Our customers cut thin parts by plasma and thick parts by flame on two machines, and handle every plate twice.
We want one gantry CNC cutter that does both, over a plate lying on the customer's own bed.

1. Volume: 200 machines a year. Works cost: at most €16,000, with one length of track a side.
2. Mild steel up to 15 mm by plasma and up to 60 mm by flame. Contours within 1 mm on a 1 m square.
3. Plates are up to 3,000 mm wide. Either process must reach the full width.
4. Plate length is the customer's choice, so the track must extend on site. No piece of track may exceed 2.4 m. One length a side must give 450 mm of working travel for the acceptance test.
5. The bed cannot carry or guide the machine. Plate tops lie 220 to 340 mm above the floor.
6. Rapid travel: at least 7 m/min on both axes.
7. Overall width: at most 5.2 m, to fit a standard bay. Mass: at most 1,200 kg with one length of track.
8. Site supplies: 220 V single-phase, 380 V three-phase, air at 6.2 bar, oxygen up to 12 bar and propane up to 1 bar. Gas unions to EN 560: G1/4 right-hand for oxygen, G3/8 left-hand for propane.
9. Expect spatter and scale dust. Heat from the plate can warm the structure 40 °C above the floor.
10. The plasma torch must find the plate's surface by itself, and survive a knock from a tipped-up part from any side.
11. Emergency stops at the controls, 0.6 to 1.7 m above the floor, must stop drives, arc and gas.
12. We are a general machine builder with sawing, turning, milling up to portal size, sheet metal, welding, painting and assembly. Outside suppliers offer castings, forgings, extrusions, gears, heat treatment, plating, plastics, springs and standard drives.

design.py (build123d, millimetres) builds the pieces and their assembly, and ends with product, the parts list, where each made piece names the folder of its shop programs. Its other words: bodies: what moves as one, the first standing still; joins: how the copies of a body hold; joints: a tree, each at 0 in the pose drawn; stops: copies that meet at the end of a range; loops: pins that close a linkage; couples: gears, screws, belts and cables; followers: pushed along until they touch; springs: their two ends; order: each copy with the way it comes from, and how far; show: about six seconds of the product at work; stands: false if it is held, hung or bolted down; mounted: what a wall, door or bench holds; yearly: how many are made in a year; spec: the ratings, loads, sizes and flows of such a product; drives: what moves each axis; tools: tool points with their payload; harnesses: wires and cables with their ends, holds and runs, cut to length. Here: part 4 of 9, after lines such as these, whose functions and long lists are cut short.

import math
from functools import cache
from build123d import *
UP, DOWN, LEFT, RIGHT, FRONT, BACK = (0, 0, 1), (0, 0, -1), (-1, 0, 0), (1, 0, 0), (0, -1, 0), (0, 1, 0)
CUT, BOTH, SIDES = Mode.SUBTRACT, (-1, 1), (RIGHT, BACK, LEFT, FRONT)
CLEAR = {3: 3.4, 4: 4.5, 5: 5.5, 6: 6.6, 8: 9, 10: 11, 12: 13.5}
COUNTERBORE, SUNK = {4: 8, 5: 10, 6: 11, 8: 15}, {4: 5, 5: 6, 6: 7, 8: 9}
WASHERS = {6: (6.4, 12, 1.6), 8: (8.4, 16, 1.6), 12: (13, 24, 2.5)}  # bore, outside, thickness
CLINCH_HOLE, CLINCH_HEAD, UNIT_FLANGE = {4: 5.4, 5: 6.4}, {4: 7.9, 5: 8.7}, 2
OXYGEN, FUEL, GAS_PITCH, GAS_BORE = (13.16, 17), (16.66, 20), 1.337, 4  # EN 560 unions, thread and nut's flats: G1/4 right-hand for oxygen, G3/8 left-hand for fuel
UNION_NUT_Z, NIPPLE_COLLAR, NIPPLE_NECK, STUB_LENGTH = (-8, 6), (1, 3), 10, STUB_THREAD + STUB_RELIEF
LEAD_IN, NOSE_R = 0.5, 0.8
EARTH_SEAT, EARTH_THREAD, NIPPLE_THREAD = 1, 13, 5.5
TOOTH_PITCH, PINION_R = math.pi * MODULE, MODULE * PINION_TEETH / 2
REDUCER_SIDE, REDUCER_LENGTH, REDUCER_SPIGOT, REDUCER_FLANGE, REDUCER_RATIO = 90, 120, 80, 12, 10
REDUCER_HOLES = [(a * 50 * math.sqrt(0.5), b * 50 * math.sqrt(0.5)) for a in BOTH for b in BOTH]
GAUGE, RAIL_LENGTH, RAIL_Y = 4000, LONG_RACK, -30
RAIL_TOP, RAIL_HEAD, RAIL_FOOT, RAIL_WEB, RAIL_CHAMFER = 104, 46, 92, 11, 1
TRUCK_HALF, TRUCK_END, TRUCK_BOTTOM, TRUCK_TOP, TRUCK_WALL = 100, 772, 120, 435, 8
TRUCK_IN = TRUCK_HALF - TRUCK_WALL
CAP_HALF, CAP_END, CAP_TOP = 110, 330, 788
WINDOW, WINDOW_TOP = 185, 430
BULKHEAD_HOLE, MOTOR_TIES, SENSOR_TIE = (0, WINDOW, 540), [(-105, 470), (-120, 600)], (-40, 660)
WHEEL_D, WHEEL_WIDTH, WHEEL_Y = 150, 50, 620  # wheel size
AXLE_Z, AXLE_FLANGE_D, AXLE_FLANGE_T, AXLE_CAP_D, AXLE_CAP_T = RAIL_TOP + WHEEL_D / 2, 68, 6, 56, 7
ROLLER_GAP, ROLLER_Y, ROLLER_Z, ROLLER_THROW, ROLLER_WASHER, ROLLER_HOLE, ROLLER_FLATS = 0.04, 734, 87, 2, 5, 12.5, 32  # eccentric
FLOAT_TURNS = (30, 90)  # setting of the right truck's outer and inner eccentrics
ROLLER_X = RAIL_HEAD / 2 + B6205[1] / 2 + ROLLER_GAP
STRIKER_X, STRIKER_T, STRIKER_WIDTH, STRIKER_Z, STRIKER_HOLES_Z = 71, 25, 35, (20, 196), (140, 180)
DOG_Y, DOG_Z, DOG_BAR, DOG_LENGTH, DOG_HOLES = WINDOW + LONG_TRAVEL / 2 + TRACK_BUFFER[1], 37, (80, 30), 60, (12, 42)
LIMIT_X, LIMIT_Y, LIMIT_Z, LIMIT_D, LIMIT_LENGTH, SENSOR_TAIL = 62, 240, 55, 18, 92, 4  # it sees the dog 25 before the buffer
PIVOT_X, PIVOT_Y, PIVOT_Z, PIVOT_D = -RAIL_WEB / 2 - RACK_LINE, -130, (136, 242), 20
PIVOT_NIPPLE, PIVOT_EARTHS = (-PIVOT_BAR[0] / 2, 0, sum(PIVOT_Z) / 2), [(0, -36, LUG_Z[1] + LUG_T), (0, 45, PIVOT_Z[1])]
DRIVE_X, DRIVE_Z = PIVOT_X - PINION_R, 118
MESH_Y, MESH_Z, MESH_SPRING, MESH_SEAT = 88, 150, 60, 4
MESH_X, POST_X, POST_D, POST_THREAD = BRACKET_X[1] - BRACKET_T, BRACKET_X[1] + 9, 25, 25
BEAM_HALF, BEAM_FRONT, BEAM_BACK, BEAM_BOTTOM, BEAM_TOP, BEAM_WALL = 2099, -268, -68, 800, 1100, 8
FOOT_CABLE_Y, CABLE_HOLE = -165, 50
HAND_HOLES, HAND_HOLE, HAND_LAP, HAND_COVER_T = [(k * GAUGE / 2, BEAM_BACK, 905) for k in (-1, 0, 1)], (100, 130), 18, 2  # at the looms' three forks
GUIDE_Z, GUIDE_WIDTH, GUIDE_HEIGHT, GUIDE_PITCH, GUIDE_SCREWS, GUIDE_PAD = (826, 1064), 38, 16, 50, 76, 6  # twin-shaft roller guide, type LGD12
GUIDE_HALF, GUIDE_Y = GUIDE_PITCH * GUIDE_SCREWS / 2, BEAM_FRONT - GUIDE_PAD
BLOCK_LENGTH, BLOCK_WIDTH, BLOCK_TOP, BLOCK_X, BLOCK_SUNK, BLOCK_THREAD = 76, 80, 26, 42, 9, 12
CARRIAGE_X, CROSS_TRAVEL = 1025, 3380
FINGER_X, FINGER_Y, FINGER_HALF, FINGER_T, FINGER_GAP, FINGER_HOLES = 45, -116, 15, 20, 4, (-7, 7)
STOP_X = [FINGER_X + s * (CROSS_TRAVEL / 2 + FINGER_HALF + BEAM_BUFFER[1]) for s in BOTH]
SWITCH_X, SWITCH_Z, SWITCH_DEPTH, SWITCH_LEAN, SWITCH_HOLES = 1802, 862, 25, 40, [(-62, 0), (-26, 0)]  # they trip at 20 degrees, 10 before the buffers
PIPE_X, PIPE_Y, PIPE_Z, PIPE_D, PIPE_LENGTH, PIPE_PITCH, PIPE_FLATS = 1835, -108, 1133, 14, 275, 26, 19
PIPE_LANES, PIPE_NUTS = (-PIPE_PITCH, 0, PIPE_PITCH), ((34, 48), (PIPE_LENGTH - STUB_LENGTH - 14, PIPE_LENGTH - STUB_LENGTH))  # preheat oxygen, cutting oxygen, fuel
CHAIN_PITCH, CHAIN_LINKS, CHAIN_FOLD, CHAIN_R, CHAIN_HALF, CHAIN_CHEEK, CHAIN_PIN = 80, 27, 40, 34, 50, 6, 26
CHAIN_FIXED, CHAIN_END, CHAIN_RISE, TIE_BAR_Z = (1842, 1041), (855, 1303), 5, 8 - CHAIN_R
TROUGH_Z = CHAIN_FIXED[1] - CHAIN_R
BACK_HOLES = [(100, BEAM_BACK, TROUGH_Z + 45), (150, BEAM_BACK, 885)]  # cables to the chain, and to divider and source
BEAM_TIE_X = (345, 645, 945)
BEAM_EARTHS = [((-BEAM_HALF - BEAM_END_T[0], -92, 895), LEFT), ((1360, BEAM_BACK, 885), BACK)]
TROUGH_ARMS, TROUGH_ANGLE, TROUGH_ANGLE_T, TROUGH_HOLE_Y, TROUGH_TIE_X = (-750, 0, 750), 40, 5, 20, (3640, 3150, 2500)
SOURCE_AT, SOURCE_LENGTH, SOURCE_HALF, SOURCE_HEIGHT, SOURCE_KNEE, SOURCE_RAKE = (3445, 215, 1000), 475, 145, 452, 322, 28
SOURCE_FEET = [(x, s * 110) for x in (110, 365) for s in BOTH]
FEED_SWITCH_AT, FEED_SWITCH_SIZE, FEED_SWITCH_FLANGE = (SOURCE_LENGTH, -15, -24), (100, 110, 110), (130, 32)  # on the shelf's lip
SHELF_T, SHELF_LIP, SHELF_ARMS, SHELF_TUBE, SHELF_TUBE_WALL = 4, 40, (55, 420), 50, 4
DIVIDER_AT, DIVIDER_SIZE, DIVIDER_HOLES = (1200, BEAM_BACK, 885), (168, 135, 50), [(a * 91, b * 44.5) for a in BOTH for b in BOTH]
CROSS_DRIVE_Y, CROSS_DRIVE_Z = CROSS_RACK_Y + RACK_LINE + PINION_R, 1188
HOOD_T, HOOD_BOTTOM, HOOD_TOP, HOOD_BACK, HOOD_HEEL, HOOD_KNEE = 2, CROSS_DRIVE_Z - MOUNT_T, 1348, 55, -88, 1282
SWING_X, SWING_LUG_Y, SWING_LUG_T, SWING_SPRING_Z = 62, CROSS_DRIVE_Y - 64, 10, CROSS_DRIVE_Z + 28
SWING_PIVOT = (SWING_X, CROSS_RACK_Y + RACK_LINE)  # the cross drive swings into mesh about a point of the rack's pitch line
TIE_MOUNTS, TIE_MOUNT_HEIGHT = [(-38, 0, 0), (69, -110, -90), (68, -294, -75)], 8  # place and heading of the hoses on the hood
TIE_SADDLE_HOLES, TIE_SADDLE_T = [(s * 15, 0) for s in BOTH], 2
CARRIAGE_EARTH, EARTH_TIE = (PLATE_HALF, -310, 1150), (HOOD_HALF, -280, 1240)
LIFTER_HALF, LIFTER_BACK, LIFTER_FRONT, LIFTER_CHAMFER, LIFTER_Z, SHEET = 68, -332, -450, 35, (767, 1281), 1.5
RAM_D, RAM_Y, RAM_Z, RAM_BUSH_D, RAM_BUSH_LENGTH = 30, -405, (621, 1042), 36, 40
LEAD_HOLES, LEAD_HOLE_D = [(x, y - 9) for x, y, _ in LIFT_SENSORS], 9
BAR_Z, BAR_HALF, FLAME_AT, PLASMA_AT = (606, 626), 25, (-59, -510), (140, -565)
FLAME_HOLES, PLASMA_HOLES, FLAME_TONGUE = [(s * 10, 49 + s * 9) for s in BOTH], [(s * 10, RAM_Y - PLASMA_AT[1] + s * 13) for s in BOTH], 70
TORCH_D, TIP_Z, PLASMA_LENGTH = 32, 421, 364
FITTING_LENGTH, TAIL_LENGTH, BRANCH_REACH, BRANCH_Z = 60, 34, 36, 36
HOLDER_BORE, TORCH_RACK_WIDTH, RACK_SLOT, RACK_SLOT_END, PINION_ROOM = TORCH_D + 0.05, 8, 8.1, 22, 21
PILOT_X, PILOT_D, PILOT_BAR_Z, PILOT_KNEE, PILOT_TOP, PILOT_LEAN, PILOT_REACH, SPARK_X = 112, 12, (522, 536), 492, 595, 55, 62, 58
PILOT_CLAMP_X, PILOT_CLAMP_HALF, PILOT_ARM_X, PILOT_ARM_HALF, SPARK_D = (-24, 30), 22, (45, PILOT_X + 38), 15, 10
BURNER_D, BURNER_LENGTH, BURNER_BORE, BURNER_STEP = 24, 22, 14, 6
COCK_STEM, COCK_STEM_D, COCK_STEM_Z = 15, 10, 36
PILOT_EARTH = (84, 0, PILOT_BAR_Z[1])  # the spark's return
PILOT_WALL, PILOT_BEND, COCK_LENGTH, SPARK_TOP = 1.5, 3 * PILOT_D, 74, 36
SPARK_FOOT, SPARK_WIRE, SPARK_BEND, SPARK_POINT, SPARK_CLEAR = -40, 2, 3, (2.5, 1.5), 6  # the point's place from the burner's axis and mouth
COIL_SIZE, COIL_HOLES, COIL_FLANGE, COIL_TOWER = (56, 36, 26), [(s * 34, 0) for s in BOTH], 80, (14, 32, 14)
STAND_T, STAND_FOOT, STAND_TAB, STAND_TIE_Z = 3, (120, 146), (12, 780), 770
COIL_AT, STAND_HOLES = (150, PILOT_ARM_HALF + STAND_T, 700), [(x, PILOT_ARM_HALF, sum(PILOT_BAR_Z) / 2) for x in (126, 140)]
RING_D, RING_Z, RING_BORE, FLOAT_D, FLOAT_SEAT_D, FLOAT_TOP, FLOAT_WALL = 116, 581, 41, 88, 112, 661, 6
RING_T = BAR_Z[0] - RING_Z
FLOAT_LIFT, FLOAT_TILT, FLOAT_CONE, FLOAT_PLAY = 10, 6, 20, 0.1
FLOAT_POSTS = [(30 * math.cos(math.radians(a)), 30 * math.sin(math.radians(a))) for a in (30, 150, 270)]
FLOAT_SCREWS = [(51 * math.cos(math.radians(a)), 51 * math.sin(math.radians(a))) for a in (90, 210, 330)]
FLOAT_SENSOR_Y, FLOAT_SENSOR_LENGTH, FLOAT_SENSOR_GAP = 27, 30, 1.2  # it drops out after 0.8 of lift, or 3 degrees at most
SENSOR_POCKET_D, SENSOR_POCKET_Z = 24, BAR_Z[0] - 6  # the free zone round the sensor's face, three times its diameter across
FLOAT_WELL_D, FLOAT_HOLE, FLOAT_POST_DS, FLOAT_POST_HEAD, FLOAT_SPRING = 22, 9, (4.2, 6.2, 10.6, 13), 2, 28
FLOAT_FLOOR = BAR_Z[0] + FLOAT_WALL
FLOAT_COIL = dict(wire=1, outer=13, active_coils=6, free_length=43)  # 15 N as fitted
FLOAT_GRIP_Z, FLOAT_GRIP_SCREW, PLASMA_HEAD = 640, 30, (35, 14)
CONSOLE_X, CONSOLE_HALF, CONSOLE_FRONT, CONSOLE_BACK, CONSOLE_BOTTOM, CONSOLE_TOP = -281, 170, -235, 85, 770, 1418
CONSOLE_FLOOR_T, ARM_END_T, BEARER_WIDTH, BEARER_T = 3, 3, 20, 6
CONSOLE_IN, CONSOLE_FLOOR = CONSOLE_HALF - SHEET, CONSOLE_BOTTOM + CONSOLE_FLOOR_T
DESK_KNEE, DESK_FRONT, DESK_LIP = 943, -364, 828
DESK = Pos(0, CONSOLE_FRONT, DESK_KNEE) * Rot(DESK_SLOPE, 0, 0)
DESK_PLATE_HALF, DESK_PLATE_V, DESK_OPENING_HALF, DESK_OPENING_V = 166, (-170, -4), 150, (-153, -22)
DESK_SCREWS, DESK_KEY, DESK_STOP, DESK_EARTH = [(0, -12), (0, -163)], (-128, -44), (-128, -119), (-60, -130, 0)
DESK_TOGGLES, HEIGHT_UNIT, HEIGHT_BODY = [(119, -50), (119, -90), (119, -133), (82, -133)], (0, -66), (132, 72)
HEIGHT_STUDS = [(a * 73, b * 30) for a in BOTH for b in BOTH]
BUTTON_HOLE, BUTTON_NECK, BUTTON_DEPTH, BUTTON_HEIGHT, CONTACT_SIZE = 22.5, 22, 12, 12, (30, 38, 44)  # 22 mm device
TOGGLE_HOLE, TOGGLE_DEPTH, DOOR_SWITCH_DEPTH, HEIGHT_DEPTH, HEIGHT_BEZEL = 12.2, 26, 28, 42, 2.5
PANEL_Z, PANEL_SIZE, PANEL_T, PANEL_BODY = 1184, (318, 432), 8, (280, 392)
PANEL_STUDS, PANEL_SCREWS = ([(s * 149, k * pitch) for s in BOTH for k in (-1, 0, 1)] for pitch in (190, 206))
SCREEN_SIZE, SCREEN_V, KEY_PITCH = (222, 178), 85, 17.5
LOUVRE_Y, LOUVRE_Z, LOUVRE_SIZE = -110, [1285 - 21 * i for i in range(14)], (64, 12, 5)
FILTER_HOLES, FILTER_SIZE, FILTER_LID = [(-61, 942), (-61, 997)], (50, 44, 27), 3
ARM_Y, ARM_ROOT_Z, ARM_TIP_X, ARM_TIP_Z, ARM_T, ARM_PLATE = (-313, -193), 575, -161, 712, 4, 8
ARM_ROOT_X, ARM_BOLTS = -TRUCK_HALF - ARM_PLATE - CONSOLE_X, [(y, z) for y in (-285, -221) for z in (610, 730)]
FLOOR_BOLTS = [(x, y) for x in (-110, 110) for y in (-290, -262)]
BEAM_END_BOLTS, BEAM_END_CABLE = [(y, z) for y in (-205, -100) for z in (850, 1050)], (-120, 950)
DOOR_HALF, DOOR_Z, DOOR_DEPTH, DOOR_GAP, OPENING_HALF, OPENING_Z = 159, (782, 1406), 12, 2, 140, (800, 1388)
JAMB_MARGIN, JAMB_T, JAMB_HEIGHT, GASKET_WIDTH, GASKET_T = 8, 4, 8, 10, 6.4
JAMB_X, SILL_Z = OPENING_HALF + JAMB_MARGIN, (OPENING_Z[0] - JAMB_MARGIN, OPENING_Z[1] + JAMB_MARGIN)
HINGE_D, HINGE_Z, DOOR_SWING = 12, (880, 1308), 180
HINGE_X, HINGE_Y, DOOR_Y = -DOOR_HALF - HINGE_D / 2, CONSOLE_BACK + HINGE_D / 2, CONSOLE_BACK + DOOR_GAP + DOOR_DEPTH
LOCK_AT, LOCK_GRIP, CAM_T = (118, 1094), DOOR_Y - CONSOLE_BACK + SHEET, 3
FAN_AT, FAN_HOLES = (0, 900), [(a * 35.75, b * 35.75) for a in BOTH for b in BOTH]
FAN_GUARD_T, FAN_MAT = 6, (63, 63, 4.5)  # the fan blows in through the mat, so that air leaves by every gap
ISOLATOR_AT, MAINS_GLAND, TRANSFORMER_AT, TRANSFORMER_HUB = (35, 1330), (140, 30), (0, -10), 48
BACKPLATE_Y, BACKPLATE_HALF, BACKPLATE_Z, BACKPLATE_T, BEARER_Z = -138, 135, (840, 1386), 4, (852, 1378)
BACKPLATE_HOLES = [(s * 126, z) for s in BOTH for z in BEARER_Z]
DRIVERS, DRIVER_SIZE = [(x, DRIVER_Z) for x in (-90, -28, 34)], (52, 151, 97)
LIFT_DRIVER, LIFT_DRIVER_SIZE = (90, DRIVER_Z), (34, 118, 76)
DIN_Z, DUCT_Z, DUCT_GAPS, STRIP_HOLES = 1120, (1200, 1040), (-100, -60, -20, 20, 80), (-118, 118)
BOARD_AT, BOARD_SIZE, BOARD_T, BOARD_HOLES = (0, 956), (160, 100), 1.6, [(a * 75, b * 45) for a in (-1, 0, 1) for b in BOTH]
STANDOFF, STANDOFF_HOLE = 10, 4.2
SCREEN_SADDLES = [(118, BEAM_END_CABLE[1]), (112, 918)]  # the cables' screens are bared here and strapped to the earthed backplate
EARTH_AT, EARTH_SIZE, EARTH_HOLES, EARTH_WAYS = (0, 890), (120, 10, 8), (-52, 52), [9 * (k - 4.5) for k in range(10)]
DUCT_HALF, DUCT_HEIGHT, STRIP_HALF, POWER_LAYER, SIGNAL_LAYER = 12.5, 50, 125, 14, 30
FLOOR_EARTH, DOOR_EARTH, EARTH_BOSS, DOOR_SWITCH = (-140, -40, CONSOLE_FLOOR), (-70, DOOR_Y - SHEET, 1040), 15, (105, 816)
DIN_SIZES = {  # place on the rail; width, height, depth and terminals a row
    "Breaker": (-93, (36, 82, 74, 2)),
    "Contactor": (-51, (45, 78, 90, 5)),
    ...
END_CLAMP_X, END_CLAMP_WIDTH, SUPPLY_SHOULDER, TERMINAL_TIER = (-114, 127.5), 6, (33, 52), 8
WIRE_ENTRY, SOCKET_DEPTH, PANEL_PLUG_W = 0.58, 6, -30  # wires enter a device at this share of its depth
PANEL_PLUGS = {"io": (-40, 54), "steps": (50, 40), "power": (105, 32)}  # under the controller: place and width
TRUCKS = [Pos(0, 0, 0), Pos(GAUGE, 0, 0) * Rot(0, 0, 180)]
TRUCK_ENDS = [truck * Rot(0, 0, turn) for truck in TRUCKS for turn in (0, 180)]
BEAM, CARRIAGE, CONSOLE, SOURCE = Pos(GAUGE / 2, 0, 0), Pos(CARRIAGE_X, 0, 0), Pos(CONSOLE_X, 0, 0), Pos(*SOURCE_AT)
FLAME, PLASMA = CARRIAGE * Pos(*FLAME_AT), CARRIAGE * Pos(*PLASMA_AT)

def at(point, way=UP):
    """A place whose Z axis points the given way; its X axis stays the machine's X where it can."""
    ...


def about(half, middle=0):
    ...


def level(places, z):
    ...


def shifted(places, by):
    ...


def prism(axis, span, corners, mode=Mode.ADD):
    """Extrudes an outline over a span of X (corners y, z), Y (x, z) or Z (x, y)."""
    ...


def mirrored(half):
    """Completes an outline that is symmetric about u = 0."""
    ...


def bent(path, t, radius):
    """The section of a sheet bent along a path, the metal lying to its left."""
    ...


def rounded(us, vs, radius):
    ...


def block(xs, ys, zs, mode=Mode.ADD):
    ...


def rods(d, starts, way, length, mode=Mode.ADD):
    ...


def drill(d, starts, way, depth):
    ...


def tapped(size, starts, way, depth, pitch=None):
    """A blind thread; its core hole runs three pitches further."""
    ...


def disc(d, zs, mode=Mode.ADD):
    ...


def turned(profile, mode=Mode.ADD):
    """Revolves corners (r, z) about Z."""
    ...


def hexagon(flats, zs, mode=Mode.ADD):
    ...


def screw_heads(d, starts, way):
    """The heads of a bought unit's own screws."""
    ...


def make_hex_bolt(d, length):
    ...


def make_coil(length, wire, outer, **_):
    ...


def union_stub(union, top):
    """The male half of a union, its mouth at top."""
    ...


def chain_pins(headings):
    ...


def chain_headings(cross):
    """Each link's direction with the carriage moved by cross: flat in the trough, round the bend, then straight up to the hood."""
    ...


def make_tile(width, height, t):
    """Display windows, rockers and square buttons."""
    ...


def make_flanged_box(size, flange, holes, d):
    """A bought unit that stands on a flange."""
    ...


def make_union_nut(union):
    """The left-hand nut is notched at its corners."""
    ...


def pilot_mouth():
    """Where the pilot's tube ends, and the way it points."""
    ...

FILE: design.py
def make_pilot_cock():
    """Ball valve with a 12 mm compression socket below z = 0."""
    top = COCK_LENGTH - STUB_LENGTH
    with BuildPart() as cock:
        hexagon(19, (-14, 4))
        disc(15, (4, top))
        disc(22, (22, 50))
        hexagon(19, (top - 8, top))
        rods(COCK_STEM_D, [(0, 0, COCK_STEM_Z)], FRONT, COCK_STEM + 6)
        disc(PILOT_D, (-14, 0), CUT)
        union_stub(FUEL, COCK_LENGTH)
        disc(GAS_BORE, (0, COCK_LENGTH), CUT)
    return cock.part


def make_cock_handle():
    with BuildPart() as handle:
        add(make_tile(14, 44, 10))
        disc(COCK_STEM_D - 0.08, (0, 6), CUT)
    return handle.part


def make_spark_electrode():
    """Its wire stands off the burner, hooks round in front and points into the mouth, so that the spark crosses the mixture to the rim."""
    socket, way = map(Vector, pilot_mouth())
    r, over, clear = SPARK_D / 2 - 0.02, Vector(way.Z, 0, -way.X), SPARK_CLEAR + SPARK_WIRE / 2
    mouth = socket + (PILOT_X - SPARK_X, 0, -PILOT_BAR_Z[0]) + way * BURNER_LENGTH
    hook, point = mouth + way * clear + over * (BURNER_D / 2 + clear), mouth + over * SPARK_POINT[0]
    knee = hook - way * (hook.X / way.X)
    with BuildPart() as electrode:
        with BuildLine():
            FilletPolyline((0, 0, SPARK_FOOT), knee, hook, point + way * clear, point + way * SPARK_POINT[1], radius=SPARK_BEND)
        with BuildSketch(Plane.XY.offset(SPARK_FOOT)):
            Circle(SPARK_WIRE / 2)
        sweep()
        turned([(0, SPARK_FOOT), (r - 2, SPARK_FOOT), (r, SPARK_FOOT + 2), (r, 24), (3, 26), (3, SPARK_TOP), (0, SPARK_TOP)])
    return electrode.part


def make_igniter_stand():
    """The coil's leads are tied to the tab at its top."""
    (x, y, z), (left, right), bottom = COIL_AT, STAND_FOOT, PILOT_BAR_Z[0]
    (near, far), (low, high), (tab, top) = about(COIL_SIZE[1] / 2, x), about(COIL_FLANGE / 2, z), STAND_TAB
    head = [(far, low, 10), (far, high, 4), (x + tab / 2, high, 4), (x + tab / 2, top, 3), (x - tab / 2, top, 3), (x - tab / 2, high, 4), (near, high, 4), (near, low, 10)]
    with BuildPart() as stand:
        prism("Y", (y - STAND_T, y), [(left, bottom, 3), (right, bottom, 3), *head, (left, PILOT_BAR_Z[1], 10)])
        drill(CLEAR[5], STAND_HOLES, BACK, STAND_T)
        drill(4, [(x, y, z + u) for u, _ in COIL_HOLES], FRONT, STAND_T)
    return stand.part


def make_ignition_coil():
    """It rides with the pilot, so that its short spark lead hangs free of hoses and wiring; the spark returns by a lead of its own from the pilot bar."""
    with BuildPart() as coil:
        add(make_flanged_box(COIL_SIZE, (COIL_FLANGE, COIL_SIZE[1]), COIL_HOLES, CLEAR[4]))
        rods(12, [COIL_TOWER], FRONT, COIL_TOWER[1])
    return coil.part


# ---------------------------------------------------------------- plasma torch and its holder


def make_plasma_arm():
    zs = (RING_Z, BAR_Z[0])
    with BuildPart() as arm:
        disc(RING_D, zs)
        block(about(BAR_HALF), (0, RAM_Y + BAR_HALF - PLASMA_AT[1]), zs)
        fillet(arm.edges().filter_by(Axis.Z).filter_by_position(Axis.Y, 40, RING_D / 2), 12)
        disc(RING_BORE, zs, CUT)
        tapped(5, level(FLOAT_SCREWS, zs[1]), DOWN, 12)
        tapped(4, level(FLOAT_POSTS, zs[1]), DOWN, 11)
        drill(8, [(0, FLOAT_SENSOR_Y, zs[1])], DOWN, RING_T)  # sensor M8x1
        drill(SENSOR_POCKET_D, [(0, FLOAT_SENSOR_Y, zs[1])], DOWN, zs[1] - SENSOR_POCKET_Z)
        drill(6, level(PLASMA_HOLES, zs[1]), DOWN, RING_T)
    return arm.part


def make_float_sleeve():
    seat, r, hole = BAR_Z[0], FLOAT_D / 2, HOLDER_BORE / 2
    with BuildPart() as sleeve:  # machine torch barrel 32
        turned([(hole, seat), (r, seat), (r, FLOAT_TOP - 2), (r - 2, FLOAT_TOP), (hole + LEAD_IN, FLOAT_TOP), (hole, FLOAT_TOP - LEAD_IN)])
        drill(FLOAT_HOLE, level(FLOAT_POSTS, seat), UP, FLOAT_WALL)
        drill(FLOAT_WELL_D, level(FLOAT_POSTS, FLOAT_TOP), DOWN, FLOAT_TOP - FLOAT_FLOOR)
        drill(6, [(0, 0, FLOAT_GRIP_Z)], BACK, r)
        drill(CLEAR[6], [(0, r, FLOAT_GRIP_Z)], FRONT, (r - hole) / 2)
    return sleeve.part


def make_float_seat():
    """Its cone leads the sleeve back to the middle."""
    seat, r, brim = BAR_Z[0], (FLOAT_D + FLOAT_PLAY) / 2, FLOAT_SEAT_D / 2
    with BuildPart() as ring:
        turned([(r, seat), (brim, seat), (brim, FLOAT_FLOOR), (r + FLOAT_WALL * math.tan(math.radians(FLOAT_CONE)), FLOAT_FLOOR)])
        drill(CLEAR[5], level(FLOAT_SCREWS, seat), UP, FLOAT_WALL)
    return ring.part


def make_float_post():
    """Its head holds a spring down, and its shoulder ends the sleeve's lift."""
    (hole, neck, guide, head), shoulder, seat = (d / 2 for d in FLOAT_POST_DS), FLOAT_WALL + FLOAT_LIFT, FLOAT_WALL + FLOAT_SPRING
    with BuildPart() as post:
        turned([(hole, 0), (neck, 0), (neck, shoulder), (guide, shoulder), (guide, seat), (head, seat), (head, seat + FLOAT_POST_HEAD), (hole, seat + FLOAT_POST_HEAD)])
    return post.part


def make_float_spring():
    return make_coil(FLOAT_SPRING, **FLOAT_COIL)


def make_plasma_body():
    """The nozzle's tip is z = 0. Air comes down the middle and leaves beside the electrode; the lead's pilot core ends on the nozzle's seat."""
    r, head, neck = TORCH_D / 2 - 0.02, PLASMA_HEAD[0] / 2, PLASMA_LENGTH - PLASMA_HEAD[1]
    with BuildPart() as body:
        turned([(3, 27), (8, 27), (8, 37), (13, 37), (13, 45), (r, 45), (r, neck), (head, neck), (head, PLASMA_LENGTH - 6), (12, PLASMA_LENGTH), (3, PLASMA_LENGTH), (3, 46), (6.5, 46), (6.5, 42), (0, 42), (0, 37), (3, 37)])
        drill(2, [(5.3 * x, 5.3 * y, 27) for x, y, _ in (RIGHT, BACK, LEFT, FRONT)], UP, 16)
    return body.part


def make_plasma_electrode():
    with BuildPart() as electrode:
        turned([(0, 5), (2, 5), (4, 11), (4, 27), (3, 27), (3, 35), (0, 35)])
    return electrode.part


def make_plasma_nozzle():
    with BuildPart() as nozzle:
        turned([(0.65, 0), (3, 0), (9.5, 12), (9.5, 37), (8, 37), (8, 27), (6.5, 27), (6.5, 12), (2.5, 3), (0.65, 3)])
    return nozzle.part


def make_plasma_shield():
    with BuildPart() as shield:
        turned([(10, 12), (11.5, 12), (16, 26), (16, 45), (13, 45), (13, 37), (10, 24)])
    return shield.part


# ---------------------------------------------------------------- console


def make_console_arm():
    with BuildPart() as arm:
        prism("X", (ARM_TIP_X, ARM_ROOT_X), bent([(ARM_Y[1], CONSOLE_BOTTOM), (ARM_Y[0], CONSOLE_BOTTOM), (ARM_Y[0], ARM_ROOT_Z)], ARM_T, ARM_T))
        prism("Y", ARM_Y, [(ARM_TIP_X, ARM_ROOT_Z), (ARM_ROOT_X, ARM_ROOT_Z), (ARM_TIP_X, ARM_TIP_Z)], CUT)
        drill(CLEAR[6], level(FLOOR_BOLTS, CONSOLE_BOTTOM), DOWN, ARM_T)
    return arm.part


def make_arm_back():
    top = CONSOLE_BOTTOM - ARM_T
    with BuildPart() as back:
        prism("Y", (ARM_Y[1] - ARM_T, ARM_Y[1]), [(ARM_ROOT_X, ARM_ROOT_Z), (ARM_ROOT_X, top), (ARM_TIP_X, top), (ARM_TIP_X, ARM_TIP_Z)])
    return back.part


def make_arm_end():
    with BuildPart() as end:
        prism("X", (-ARM_END_T, 0), [(ARM_Y[0], ARM_TIP_Z), (ARM_Y[1], ARM_TIP_Z), (ARM_Y[1], CONSOLE_BOTTOM), (ARM_Y[0], CONSOLE_BOTTOM, 2 * ARM_T)])
    return end.part


def make_arm_plate():
    with BuildPart() as plate:
        block((-ARM_PLATE, 0), ARM_Y, (ARM_ROOT_Z, CONSOLE_BOTTOM))
        drill(CLEAR[8], [(0, y, z) for y, z in ARM_BOLTS], LEFT, ARM_PLATE)
    return plate.part


def console_path():
    return [(CONSOLE_BACK, CONSOLE_TOP), (CONSOLE_FRONT, CONSOLE_TOP), (CONSOLE_FRONT, DESK_KNEE), (DESK_FRONT, DESK_LIP), (DESK_FRONT, CONSOLE_BOTTOM)]


def make_console_shell():
    with BuildPart() as shell:
        prism("X", about(CONSOLE_IN), bent(console_path(), SHEET, SHEET))
        prism("Y", about(SHEET, CONSOLE_FRONT), rounded(about(PANEL_BODY[0] / 2 + 1), about(PANEL_BODY[1] / 2 + 1, PANEL_Z), 2), CUT)
        drill(CLEAR[4], [(u, CONSOLE_FRONT, PANEL_Z + v) for u, v in PANEL_STUDS], BACK, SHEET)
        with Locations(DESK):
            block(about(DESK_OPENING_HALF), DESK_OPENING_V, about(SHEET), CUT)
            drill(CLINCH_HOLE[4], level(DESK_SCREWS, 0), DOWN, SHEET)
    return shell.part


def console_side(span):
    path = console_path()
    prism("X", span, bent(path, SHEET, SHEET)[: len(path)] + [(CONSOLE_BACK, CONSOLE_BOTTOM)])


def louvre():
    """The room under one hood, which stands out along -X and opens downward."""
    length, width, high = LOUVRE_SIZE
    with BuildPart() as hood:
        prism("Y", about(length / 2), [(0, -width / 2), (0, width / 2), (-high, -width / 2)])
        prism("Z", about(width / 2), [(0, -length / 2), (0, length / 2), (-high, length / 2 - high), (-high, high - length / 2)], Mode.INTERSECT)
    return hood.part


def make_console_left_side():
    hood = louvre()
    with BuildPart() as side:
        console_side((-CONSOLE_HALF, -CONSOLE_IN))
        for x, mode in ((-CONSOLE_HALF, Mode.ADD), (-CONSOLE_IN, CUT)):
            with Locations(*[(x, LOUVRE_Y, z) for z in LOUVRE_Z]):
                add(hood, mode=mode)
        drill(CLEAR[4], [(-CONSOLE_HALF, y, z) for y, z in FILTER_HOLES], RIGHT, SHEET)
    return side.part

def make_console_right_side():
    with BuildPart() as side:
        console_side((CONSOLE_IN, CONSOLE_HALF))
        drill(CLEAR[8], [(CONSOLE_IN, y, z) for y, z in BEAM_END_BOLTS], RIGHT, SHEET)
        drill(CABLE_HOLE, [(CONSOLE_IN, *BEAM_END_CABLE)], RIGHT, SHEET)
        drill(30, [(CONSOLE_HALF, *BEAM_EARTHS[0][0][1:])], LEFT, SHEET)
        keyed_hole(BUTTON_HOLE, [at((CONSOLE_HALF, *ISOLATOR_AT), RIGHT)])
    return side.part


def make_console_floor():
    with BuildPart() as floor:
        block(about(CONSOLE_IN), (DESK_FRONT + SHEET, CONSOLE_BACK), (CONSOLE_BOTTOM, CONSOLE_FLOOR))
        drill(CLEAR[6], level(FLOOR_BOLTS + [TRANSFORMER_AT], CONSOLE_BOTTOM), UP, CONSOLE_FLOOR_T)
        drill(16, [(*MAINS_GLAND, CONSOLE_BOTTOM)], UP, CONSOLE_FLOOR_T)
    return floor.part


def make_console_back():
    ys = (CONSOLE_BACK - SHEET, CONSOLE_BACK)
    with BuildPart() as back:
        block(about(CONSOLE_IN), ys, (CONSOLE_FLOOR, CONSOLE_TOP - SHEET))
        prism("Y", ys, rounded(about(OPENING_HALF), OPENING_Z, 6), CUT)
        prism("Y", ys, rounded(about(16, DOOR_SWITCH[0]), (OPENING_Z[0] - 6, DOOR_SWITCH[1] + 16), 5))
        keyed_hole(TOGGLE_HOLE, [at((DOOR_SWITCH[0], CONSOLE_BACK, DOOR_SWITCH[1]), BACK)])
    return back.part


def make_door_jamb():
    """With the sills it forms the upstand that the gasket shuts on."""
    with BuildPart() as jamb:
        block(about(JAMB_T / 2), (0, JAMB_HEIGHT), (SILL_Z[0] + JAMB_T / 2, SILL_Z[1] - JAMB_T / 2))
    return jamb.part


def make_door_sill():
    with BuildPart() as sill:
        block(about(JAMB_X + JAMB_T / 2), (0, JAMB_HEIGHT), about(JAMB_T / 2))
    return sill.part


def make_bearer():
    with BuildPart() as bearer:
        block(about(CONSOLE_IN), about(BEARER_WIDTH / 2), (-BEARER_T, 0))
        drill(5, [(x, 0, 0) for x, z in BACKPLATE_HOLES if z == BEARER_Z[0]], DOWN, BEARER_T)
    return bearer.part


def make_door():
    rim, relief, (bottom, top) = DOOR_Y - DOOR_DEPTH, 2 * SHEET, DOOR_Z
    with BuildPart() as door:
        prism("Z", (bottom + relief, top - relief), bent([(DOOR_HALF, rim), (DOOR_HALF, DOOR_Y), (-DOOR_HALF, DOOR_Y), (-DOOR_HALF, rim)], SHEET, SHEET))
        prism("X", about(DOOR_HALF - relief - 1), bent([(rim, bottom), (DOOR_Y, bottom), (DOOR_Y, top), (rim, top)], SHEET, SHEET))
        keyed_hole(BUTTON_HOLE, [at((LOCK_AT[0], DOOR_Y, LOCK_AT[1]), BACK)])
        drill(CLEAR[4], [(x, DOOR_Y, z) for x, z in shifted(FAN_HOLES, FAN_AT)], FRONT, SHEET)
        with BuildSketch(Plane.XZ.offset(-DOOR_Y)):
            with Locations(FAN_AT), GridLocations(0, 8, 1, 8):
                SlotOverall(60, 4)
        extrude(amount=SHEET, mode=CUT)
    return door.part


def make_door_gasket():
    """At its free thickness; the upstand squeezes it by 30%."""
    ys = (DOOR_Y - SHEET - GASKET_T, DOOR_Y - SHEET)
    with BuildPart() as gasket:
        for margin, mode in ((GASKET_WIDTH / 2, Mode.ADD), (-GASKET_WIDTH / 2, CUT)):
            block(about(JAMB_X + margin), ys, (SILL_Z[0] - margin, SILL_Z[1] + margin), mode)
    return gasket.part


def make_hinge_pin():
    with BuildPart() as half:
        turned([(0, -40), (3, -40), (HINGE_D / 2, -34), (HINGE_D / 2, 0), (3.5, 0), (3.5, 20), (0, 20)])
    return half.part


def make_hinge_socket():
    r = HINGE_D / 2
    with BuildPart() as half:
        turned([(0, 40), (3, 40), (r - 0.5, 34), (r - 0.5, 0), (3.55, 0), (3.55, 21), (0, 21)])
        block((4, r), (0, 3), (0, 34))  # welding land
    return half.part


def make_lock_body():
    with BuildPart() as body:
        turned([(5.05, 2), (8, 2), (8, 12), (11, 12), (14, 0), (BUTTON_NECK / 2, 0), (BUTTON_NECK / 2, 0.1 - LOCK_GRIP), (5.05, 0.1 - LOCK_GRIP)])
        block(about(1.5), (0, 12.6), (-1, 0))
    return body.part


def make_lock_spindle():
    with BuildPart() as spindle:
        disc(10, (-LOCK_GRIP, 2))
        disc(14, (2, 4))
        disc(5, (4, 11))  # pin and bits for the key
        block(about(1), about(6), (4, 7))
        block(about(3.5), about(3.5), (-LOCK_GRIP - 2.8, -LOCK_GRIP))
        drill(5, [(0, 0, -LOCK_GRIP - CAM_T)], UP, 12)
    return spindle.part


def make_lock_cam():
    zs = (-LOCK_GRIP - CAM_T, -LOCK_GRIP)
    with BuildPart() as cam:
        prism("Z", zs, rounded((-9, 34), about(9), 4))
        block(about(3.5), about(3.5), zs, CUT)
        for s in BOTH:  # ramps that draw the door onto its seal
            prism("X", (18, 34), [(s * 3, zs[1]), (s * 9, zs[1]), (s * 9, zs[1] - 2)], CUT)
    return cam.part


def make_fan():
    with BuildPart() as fan:
        prism("Z", (0, 25), rounded(about(40), about(40), 4))
        disc(76, (0, 25), CUT)
        disc(34, (2, 25))
        block(about(39), about(2), (22, 25))
        block(about(2), about(39), (22, 25))
        with Locations((0, 0, 11)), PolarLocations(25, 7):
            Box(22, 18, 1.2, rotation=(40, 0, 0))
        drill(4, level(FAN_HOLES, 0), UP, 25)
    return fan.part


def make_fan_guard():
    with BuildPart() as guard:
        prism("Z", (0, FAN_GUARD_T), rounded(about(41), about(41), 4))
        block(about(FAN_MAT[0] / 2), about(FAN_MAT[1] / 2), (0, FAN_MAT[2]), CUT)
        with GridLocations(0, 10, 1, 6):
            Box(58, 8, 2 * FAN_GUARD_T, mode=CUT)
        drill(CLEAR[4], level(FAN_HOLES, 0), UP, FAN_GUARD_T)
    return guard.part


def make_desk_plate():
    with BuildPart() as plate:
        prism("Z", (0, SHEET), rounded(about(DESK_PLATE_HALF), DESK_PLATE_V, 3))
        block(about(HEIGHT_BODY[0] / 2 + 0.2, HEIGHT_UNIT[0]), about(HEIGHT_BODY[1] / 2 + 0.2, HEIGHT_UNIT[1]), (0, SHEET), CUT)
        keyed_hole(BUTTON_HOLE, [DESK_KEY, DESK_STOP])
        keyed_hole(TOGGLE_HOLE, DESK_TOGGLES)
        drill(CLEAR[3], level(shifted(HEIGHT_STUDS, HEIGHT_UNIT), 0), UP, SHEET)
        drill(CLEAR[4], level(DESK_SCREWS, 0), UP, SHEET)
    return plate.part


def panel_device(bezel):
    """22 mm device: a bezel on z = 0 and an M22x1 neck with a lug against turning."""
    turned([(0, 3), (bezel / 2 - 1, 3), (bezel / 2, 0), (BUTTON_NECK / 2, 0), (BUTTON_NECK / 2, -BUTTON_DEPTH), (0, -BUTTON_DEPTH)])
    block(about(1.5), (0, 12.6), (-1, 0))


def keyed_hole(d, places):
    """A panel hole with its notch."""
    with Locations(*places):
        disc(d, about(SHEET), CUT)
        block(about(1.6), (0, d / 2 + 1.6), about(SHEET), CUT)


def make_contact_block(width, height, depth):
    """With the ring nut that draws its operator against the panel."""
    with BuildPart() as contacts:
        disc(29, (-BUTTON_DEPTH, 0))
        block(about(width / 2), about(height / 2), (-depth, -BUTTON_DEPTH))
        disc(BUTTON_NECK, (-BUTTON_DEPTH, 0), CUT)
    return contacts.part


def make_button_body():
    with BuildPart() as body:
        panel_device(30)
        disc(27, (3, BUTTON_HEIGHT))
    return body.part


def make_mushroom(d):
    with BuildPart() as head:
        turned([(0, 0), (10, 0), (10, 8), (d / 2, 8), (d / 2, 17, 4), (d / 5, 20), (0, 20)])
    return head.part


def make_selector_knob():
    with BuildPart() as knob:
        disc(23, (0, 4))
        prism("Z", (4, 17), rounded(about(3.5), about(12), 2))
    return knob.part


def make_toggle():
    with BuildPart() as toggle:
        block(about(8), about(14), (-TOGGLE_DEPTH, -SHEET))
        block(about(1.5), (0, 7.5), (-SHEET, -0.3))
        turned([(0, -SHEET), (6, -SHEET), (6, 10), (1.8, 10), (3, 27, 2), (0, 27)])
    return toggle.part


def make_door_switch():
    with BuildPart() as switch:
        block(about(9), about(15), (-DOOR_SWITCH_DEPTH, -SHEET))
        block(about(1.5), (0, 7.5), (-SHEET, -0.3))
        turned([(0, -SHEET), (6, -SHEET), (6, 7), (3.5, 7), (3.5, DOOR_Y - SHEET - CONSOLE_BACK, 1), (0, DOOR_Y - SHEET - CONSOLE_BACK)])
    return switch.part


def make_earth_boss():
    with BuildPart() as boss:
        disc(13, (0, EARTH_BOSS))
        drill(6, [(0, 0, EARTH_BOSS)], DOWN, EARTH_THREAD)
    return boss.part


def make_isolator():
    with BuildPart() as isolator:
        panel_device(48)
        disc(36, (3, 14))
        prism("Z", (14, 28), rounded(about(5), about(21), 3))
    return isolator.part


def make_height_controller():
    half_u, half_v = HEIGHT_BODY[0] / 2, HEIGHT_BODY[1] / 2
    with BuildPart() as unit:
        prism("Z", (0, HEIGHT_BEZEL), rounded(about(half_u + 12), about(half_v + 6), 3))
        block(about(half_u), about(half_v), (-HEIGHT_DEPTH, 0))
        rods(3, level(HEIGHT_STUDS, 0), DOWN, 8)
        block(about(28), about(6), (-HEIGHT_DEPTH, SOCKET_DEPTH - HEIGHT_DEPTH), CUT)
        with Locations((0, -16, HEIGHT_BEZEL)), GridLocations(20, 18, 6, 2):
            Box(12, 10, 1.6)
    return unit.part


def key_places():
    """Letters, figures and jog keys under the row of function keys."""
    fields = [(-117, 4, 7), (-45, 3, 6), (11, 4, 3)]
    keys = [(u + KEY_PITCH * i, -62 - KEY_PITCH * j) for u, columns, rows in fields for i in range(columns) for j in range(rows)]
    return keys + [(-10, -167)] + [(23.5 * (i - 4.5), -40) for i in range(10)]


def make_key_mat():
    with BuildPart() as mat:
        block(about(126), (-176, -31), (PANEL_T - 4, PANEL_T - 2))
        with Locations(*level(key_places(), PANEL_T)):
            Box(12.5, 12, 4)
    return mat.part


def make_controller():
    keys = make_key_mat()
    with BuildPart() as controller:
        prism("Z", (0, PANEL_T), rounded(about(PANEL_SIZE[0] / 2), about(PANEL_SIZE[1] / 2), 4))
        block(about(PANEL_BODY[0] / 2), about(PANEL_BODY[1] / 2), (-55, 0))
        block(about(SCREEN_SIZE[0] / 2), about(SCREEN_SIZE[1] / 2, SCREEN_V), (PANEL_T - 4, PANEL_T), CUT)
        add(keys, mode=CUT)
        rods(4, level(PANEL_STUDS, 0), DOWN, 10)
        drill(COUNTERBORE[4] + 1, level(PANEL_SCREWS, PANEL_T), DOWN, 2.5)
        screw_heads(4, level(PANEL_SCREWS, PANEL_T - 2.5), UP)
        for u, width in PANEL_PLUGS.values():
            block(about(width / 2, u), (-PANEL_BODY[1] / 2, SOCKET_DEPTH - PANEL_BODY[1] / 2), about(8, PANEL_PLUG_W), CUT)
    return controller.part


def driver_holes(size):
    return [(0, s * (size[1] / 2 - 5)) for s in BOTH]


def backplate_holes():
    """M4 for the drivers, the DIN rail, the ducts, the earth bar and the screen saddles."""
    drivers = [hole for place in DRIVERS for hole in shifted(driver_holes(DRIVER_SIZE), place)] + shifted(driver_holes(LIFT_DRIVER_SIZE), LIFT_DRIVER)
    return drivers, [(x, DIN_Z) for x in STRIP_HOLES], [(x, z) for z in DUCT_Z for x in STRIP_HOLES], [(EARTH_AT[0] + x, EARTH_AT[1]) for x in EARTH_HOLES], shifted(SCREEN_SADDLES, TIE_SADDLE_HOLES[0])


def make_backplate():
    with BuildPart() as plate:
        prism("Y", (BACKPLATE_Y - BACKPLATE_T, BACKPLATE_Y), rounded(about(BACKPLATE_HALF), BACKPLATE_Z, 3))
        for d, holes in ((CLEAR[5], BACKPLATE_HOLES), (4, sum(backplate_holes(), [])), (STANDOFF_HOLE, shifted(BOARD_HOLES, BOARD_AT))):
            drill(d, [(x, BACKPLATE_Y, z) for x, z in holes], FRONT, BACKPLATE_T)
    return plate.part


def make_driver(size):
    width, height, depth = size
    with BuildPart() as driver:
        add(make_flanged_box((width, height - 22, depth), size, driver_holes(size), CLEAR[4]))
        with Locations(*[(-width / 2, 0, z) for z in range(12, depth - 6, 9)]):  # cooling fins
            Box(width / 2, height - 22, 5, mode=CUT)
        for v, length in ((-height / 5, 24), (0, 12), (height / 5, 24)):  # signal, supply and motor terminals
            block((2, 12), about(length / 2, v), (depth, depth + 10))
    return driver.part


def make_din_rail():
    with BuildPart() as rail:  # 35 x 7.5
        prism("X", (-STRIP_HALF, STRIP_HALF + END_CLAMP_WIDTH), mirrored([(13.5, 0), (13.5, 6.5), (17.5, 6.5), (17.5, 7.5), (12.5, 7.5), (12.5, 1)]))
        drill(CLEAR[4], [(x, 0, 0) for x in STRIP_HOLES], UP, 1)
    return rail.part


def pole_places(width, poles):
    return [width * ((k + 0.5) / poles - 0.5) for k in range(poles)]


def din_section(height, shoulder, depth):
    """A housing whose claws snap on the rail."""
    return mirrored([(17.5, 7.5), (17.5, 6.5), (16.8, 6.5), (16.8, 4), (height / 2, 4), (height / 2, shoulder), (height / 4, shoulder), (height / 4, depth)])


def make_din_unit(width, height, depth, poles, tiers=1):
    """A device with a row of terminals on each shoulder."""
    shoulder = 0.7 * depth
    with BuildPart() as unit:
        prism("X", about(width / 2), din_section(height, shoulder, depth))
        for s in BOTH:
            drill(4, [(x, s * (0.38 * height - 6 * k), shoulder) for k in range(tiers) for x in pole_places(width, poles)], DOWN, 3)
            drill(3.5, [(x, s * height / 2, WIRE_ENTRY * depth + k * TERMINAL_TIER) for k in range(tiers) for x in pole_places(width, poles)], (0, -s, 0), 8)
    return unit.part


def supply_pins():
    width, _, _, poles = DIN_SIZES["Control supply"][1]
    return [(x, SUPPLY_SHOULDER[0] + 5, SUPPLY_SHOULDER[1]) for x in pole_places(width, poles)]


def make_control_supply():
    width, height, depth, _ = size = DIN_SIZES["Control supply"][1]
    with BuildPart() as case:
        add(make_din_unit(*size))
        for s in BOTH:
            block(about(width / 2), (s * SUPPLY_SHOULDER[0], s * height / 2), (SUPPLY_SHOULDER[1], depth), CUT)
            drill(1.45, [(x, s * y, z) for x, y, z in supply_pins()], DOWN, 5)
            with Locations((0, s * height / 2, SUPPLY_SHOULDER[1] / 2)), GridLocations(6, 0, 5, 1):  # vents
                Box(3, 4, 30, mode=CUT)
    return case.part


def make_supply_terminals():
    width, height, depth, _ = size = DIN_SIZES["Control supply"][1]
    with BuildPart() as row:
        add(make_din_unit(*size))
        block(about(width / 2), (SUPPLY_SHOULDER[0], height / 2), (SUPPLY_SHOULDER[1], depth), Mode.INTERSECT)
        rods(1.5, supply_pins(), DOWN, 5)
    return row.part


def make_end_clamp():
    with BuildPart() as clamp:
        prism("X", about(END_CLAMP_WIDTH / 2), din_section(44, 20, 34))
    return clamp.part


def make_duct():
    """Its fingers end in a bead for the cover, and are broken out where bundles leave."""
    half, top = DUCT_HALF, DUCT_HEIGHT
    with BuildPart() as duct:
        prism("X", about(STRIP_HALF), mirrored([(half, 0), (half, top - 3), (half + 0.5, top - 2.5), (half, top), (half - 1.5, top), (half - 1.5, 2)]))
        with Locations((0, 0, top / 2 + 6)):
            with GridLocations(20, 0, 12, 1):
                Box(8, 3 * half, top, mode=CUT)
            with Locations(*[(x, 0) for x in DUCT_GAPS]):
                Box(14, 3 * half, top, mode=CUT)
        drill(CLEAR[4], [(x, 0, 0) for x in STRIP_HOLES], UP, 2)
    return duct.part


def make_duct_cover():
    half, top = DUCT_HALF, DUCT_HEIGHT
    with BuildPart() as cover:
        prism("X", about(STRIP_HALF), mirrored([(half + 0.5, top), (half + 0.5, top - 2.5), (half, top - 3), (half + 0.5, top - 5), (half + 1.7, top - 5), (half + 1.7, top + 1.5, 1)]))
    return cover.part


def make_earth_bar():
    length, width, high = EARTH_SIZE
    with BuildPart() as bar:
        block(about(length / 2), about(width / 2), (0, high))
        drill(CLEAR[4], [(x, 0, 0) for x in EARTH_HOLES], UP, high)
        drill(4.5, [(x, -width / 2, high / 2) for x in EARTH_WAYS], BACK, width)
    return bar.part


def make_relay_board():
    with BuildPart() as board:
        prism("Z", (0, BOARD_T), rounded(about(BOARD_SIZE[0] / 2), about(BOARD_SIZE[1] / 2), 2))
        drill(3.2, level(BOARD_HOLES, 0), UP, BOARD_T)
    return board.part


def make_transformer():
    with BuildPart() as transformer:  # toroid with a potted centre
        turned([(3.3, 0), (70, 0, 12), (70, 64, 12), (22, 64, 4), (22, TRANSFORMER_HUB), (3.3, TRANSFORMER_HUB)])
    return transformer.part


# ---------------------------------------------------------------- places


def spread(piece, frames, points=((0, 0, 0),), way=UP):
    """Copies of a piece at each point of each frame, their Z axis pointing the given way."""
    return [frame * at(point, way) * piece for frame in frames for point in points]


def on_washer(d, length):
    return Pos(0, 0, WASHERS[d][2]) * make_hex_bolt(d, length)


def upright(places, y):
    return [(x, y, z) for x, z in places]


def sideways(places, x):
    return [(x, y, z) for y, z in places]


def stacked(frame, height=FITTING_LENGTH):
    """Where a fitting stands that is coupled to the stub at that height."""
    return frame * Pos(0, 0, height)


def union_nuts(fitting):
    _, union, frames = GAS_FITTINGS[fitting]
    return spread(make_union_nut(union), frames)


def rolled(distance):
    return math.degrees(distance / PINION_R)


AXES = ("left", "right", "cross")
# Each rack has a tooth gap at its middle, so each pinion is turned by its distance from there
REDUCERS = [truck * Pos(DRIVE_X, 0, DRIVE_Z) for truck in TRUCKS] + [CARRIAGE * Pos(0, CROSS_DRIVE_Y, CROSS_DRIVE_Z)]
PINIONS = [place * Rot(0, 0, turn) for place, turn in zip(REDUCERS, (rolled(RAIL_Y), -rolled(RAIL_Y), -90 - rolled(CARRIAGE_X - GAUGE / 2)))]
MOTORS = [place * Pos(0, 0, REDUCER_LENGTH) for place in REDUCERS]
MOTOR_CASES = [place * Rot(0, 0, turn) for place, turn in zip(MOTORS, (180, 0, 0))]
REDUCER_NUTS = [place * Pos(x, y, REDUCER_FLANGE) * Rot(0, 0, math.degrees(math.atan2(y, x)) + 30) for place in REDUCERS for x, y in REDUCER_HOLES]  # a flat lies at the barrel, which keeps the nut from turning
DOGS = [Pos(x + RAIL_WEB / 2, RAIL_Y + s * DOG_Y, DOG_Z) * Rot(90 - 90 * s, 0, 0) for x in (0, GAUGE) for s in BOTH]
STRIKERS = [Pos(x + STRIKER_X, 0, 0) * Rot(0, 0, 90 - 90 * s) for x in (0, GAUGE) for s in BOTH]
STRIKER_SEATS = [striker * at((0, WINDOW - STRIKER_T, z), FRONT) for striker in STRIKERS for z in STRIKER_HOLES_Z]
SOURCE_SEATS = [SOURCE * at(foot, DOWN) for foot in level(SOURCE_FEET, -SHELF_T)]
ARM_SEATS = [at(hole, LEFT) for hole in sideways(ARM_BOLTS, -TRUCK_HALF - ARM_PLATE)]
CONSOLE_SEATS = [CONSOLE * at(hole, LEFT) for hole in sideways(BEAM_END_BOLTS, CONSOLE_IN)]
LONG_LIMITS = [Pos(x + LIMIT_X, s * LIMIT_Y, 0) for x in (0, GAUGE) for s in BOTH]
AXLES = [truck * at((0, s * WHEEL_Y, AXLE_Z), LEFT) for truck in TRUCKS for s in (1, -1)]
# The left rail guides. The right truck's eccentrics are turned off the rail, so it floats 2 outward as the beam warms and 1 inward;
# its drive bracket, which has the rail between pinion and keeper, follows the rack over that float
ROLLER_TURNS = [(0, 0), (0, 0), FLOAT_TURNS, FLOAT_TURNS[::-1]]
ROLLERS = [end * Pos(s * ROLLER_X, ROLLER_Y + ROLLER_THROW, ROLLER_Z) * Rot(0, 0, s * turn) * Pos(0, -ROLLER_THROW) for end, turns in zip(TRUCK_ENDS, ROLLER_TURNS) for s, turn in zip(BOTH, turns)]
PIVOTS = [truck * Pos(PIVOT_X, PIVOT_Y, 0) for truck in TRUCKS]
MESH_SPRINGS = [truck * at((MESH_X, MESH_Y, MESH_Z), LEFT) for truck in TRUCKS] + [CARRIAGE * at((-SWING_X, SWING_LUG_Y, SWING_SPRING_Z), BACK)]
SWING = CARRIAGE * Pos(*SWING_PIVOT)
FEET = [Pos(x, 0, 0) for x in (0, GAUGE)]
EARTH_BOSSES = {"door": CONSOLE * at(DOOR_EARTH, FRONT), "desk": CONSOLE * DESK * at(DESK_EARTH, DOWN), "floor": CONSOLE * at(FLOOR_EARTH)}
EARTH_POINTS = {
    **{f"{side} rail": foot * at((RAIL_WEB / 2, RAIL_Y, DOG_Z), RIGHT) for side, foot in zip(AXES, FEET)},
    **{name: BEAM * at(*place) for name, place in zip(("beam", "divider"), BEAM_EARTHS)},
    **{name: boss * Pos(0, 0, EARTH_BOSS) for name, boss in EARTH_BOSSES.items()},
    "carriage": CARRIAGE * at(CARRIAGE_EARTH, RIGHT),
    "pilot": FLAME * at(PILOT_EARTH),
    **{f"{side} {name}": pivot * Pos(*place) for side, pivot in zip(AXES, PIVOTS) for name, place in zip(("truck", "drive"), PIVOT_EARTHS)},
}
CABLE_BUSHES = [
    *[foot * at((0, FOOT_CABLE_Y, CAP_TOP), DOWN) for foot in FEET],
    *[BEAM * at(hole, BACK) for hole in BACK_HOLES],
    *[end * at(BULKHEAD_HOLE, FRONT) for end in TRUCK_ENDS],
    CONSOLE * at((CONSOLE_IN, *BEAM_END_CABLE), LEFT),
]
TRUCK_TIES = [foot * at((wall * TRUCK_IN, *place), (-wall, 0, 0)) * Rot(0, 0, 90 * wall) for s, foot in zip(BOTH, FEET) for wall, place in zip((s, s, 1), (*MOTOR_TIES, SENSOR_TIE))]
BEAM_TIES = [BEAM * at((x, *DIVIDER_AT[1:]), BACK) for x in BEAM_TIE_X]
HAND_COVERS = [BEAM * at(hole, BACK) for hole in HAND_HOLES]
GUIDES = [BEAM * at((0, GUIDE_Y, z), FRONT) for z in GUIDE_Z]
BLOCKS = [CARRIAGE * at((s * BLOCK_X, GUIDE_Y, z), FRONT) * Rot(0, 0, 90 - 90 * s) for s in BOTH for z in GUIDE_Z]
STOP_BLOCKS = [BEAM * Pos(x, FINGER_Y, BEAM_TOP) * Rot(0, 0, 90 - 90 * s) for s, x in zip(BOTH, STOP_X)]
SWITCHES = [BEAM * at((s * SWITCH_X, BEAM_FRONT, SWITCH_Z), FRONT) * Rot(0, 0, 90 + 90 * s) for s in BOTH]
PIPES = [BEAM * at((PIPE_X, PIPE_Y + y, PIPE_Z), RIGHT) for y in PIPE_LANES]
CHAIN_HEADINGS = chain_headings(0)
CHAIN_PINS = upright(chain_pins(CHAIN_HEADINGS) + [CHAIN_END], 0)
CHAIN_ANCHOR, LAST_LINK = Pos(*CHAIN_PINS[0]), Pos(*CHAIN_PINS[CHAIN_LINKS]) * Rot(0, -CHAIN_RISE, 0)
SOURCE_PANEL = SOURCE * Location(Plane((0, 0, SOURCE_KNEE), x_dir=FRONT, z_dir=(SOURCE_KNEE - SOURCE_HEIGHT, 0, SOURCE_RAKE)))
FEED_SWITCH = SOURCE * at(FEED_SWITCH_AT, RIGHT)
DIVIDER = BEAM * at(DIVIDER_AT, BACK)
TROUGH_TIES = [Pos(x, 0, TROUGH_Z) for x in TROUGH_TIE_X]
PANEL_TIES = [CONSOLE * at((x, BACKPLATE_Y, z), BACK) * Rot(0, 0, turn) for x, z, turn in (*level(SCREEN_SADDLES, 0), (-106, 925, -90))]
CABINET_TIES = [
    CONSOLE * at((-CONSOLE_IN, 30, 900), RIGHT) * Rot(0, 0, 90),
    CONSOLE * Pos(45, -190, CONSOLE_FLOOR),
    CONSOLE * Pos(DOOR_SWITCH[0], -60, CONSOLE_FLOOR) * Rot(0, 0, 90),
    CONSOLE * at((-112, DOOR_Y - SHEET, 1020), FRONT),
    *[CONSOLE * at((CONSOLE_IN, y, z), LEFT) * Rot(0, 0, 90) for y, z in ((ISOLATOR_AT[0], 990), (ISOLATOR_AT[0], 1140), (-70, 1150), (-70, 1270))],
    CONSOLE * Pos(-65, -205, CONSOLE_FLOOR),
]
INTERLOCK = CONSOLE * at((DOOR_SWITCH[0], CONSOLE_BACK, DOOR_SWITCH[1]), BACK)
FAN, ISOLATOR = CONSOLE * at((FAN_AT[0], DOOR_Y - SHEET, FAN_AT[1]), FRONT), CONSOLE * at((CONSOLE_IN, *ISOLATOR_AT), RIGHT)
FAN_FILTER = CONSOLE * at((FAN_AT[0], DOOR_Y, FAN_AT[1]), BACK)
EARTH_BAR, TRANSFORMER = CONSOLE * at((EARTH_AT[0], BACKPLATE_Y, EARTH_AT[1]), BACK), CONSOLE * Pos(*TRANSFORMER_AT, CONSOLE_FLOOR)
HOOD_TIES = [CARRIAGE * Pos(x, y, HOOD_TOP) * Rot(0, 0, turn) for x, y, turn in TIE_MOUNTS] + [CARRIAGE * at(EARTH_TIE, RIGHT) * Rot(0, 0, -90)]
LIFTER_TIES = [CARRIAGE * at((LEAD_HOLES[0][0] - 4, LIFTER_BACK, z), FRONT) * Rot(0, 0, -90) for z in (1010, 890)]
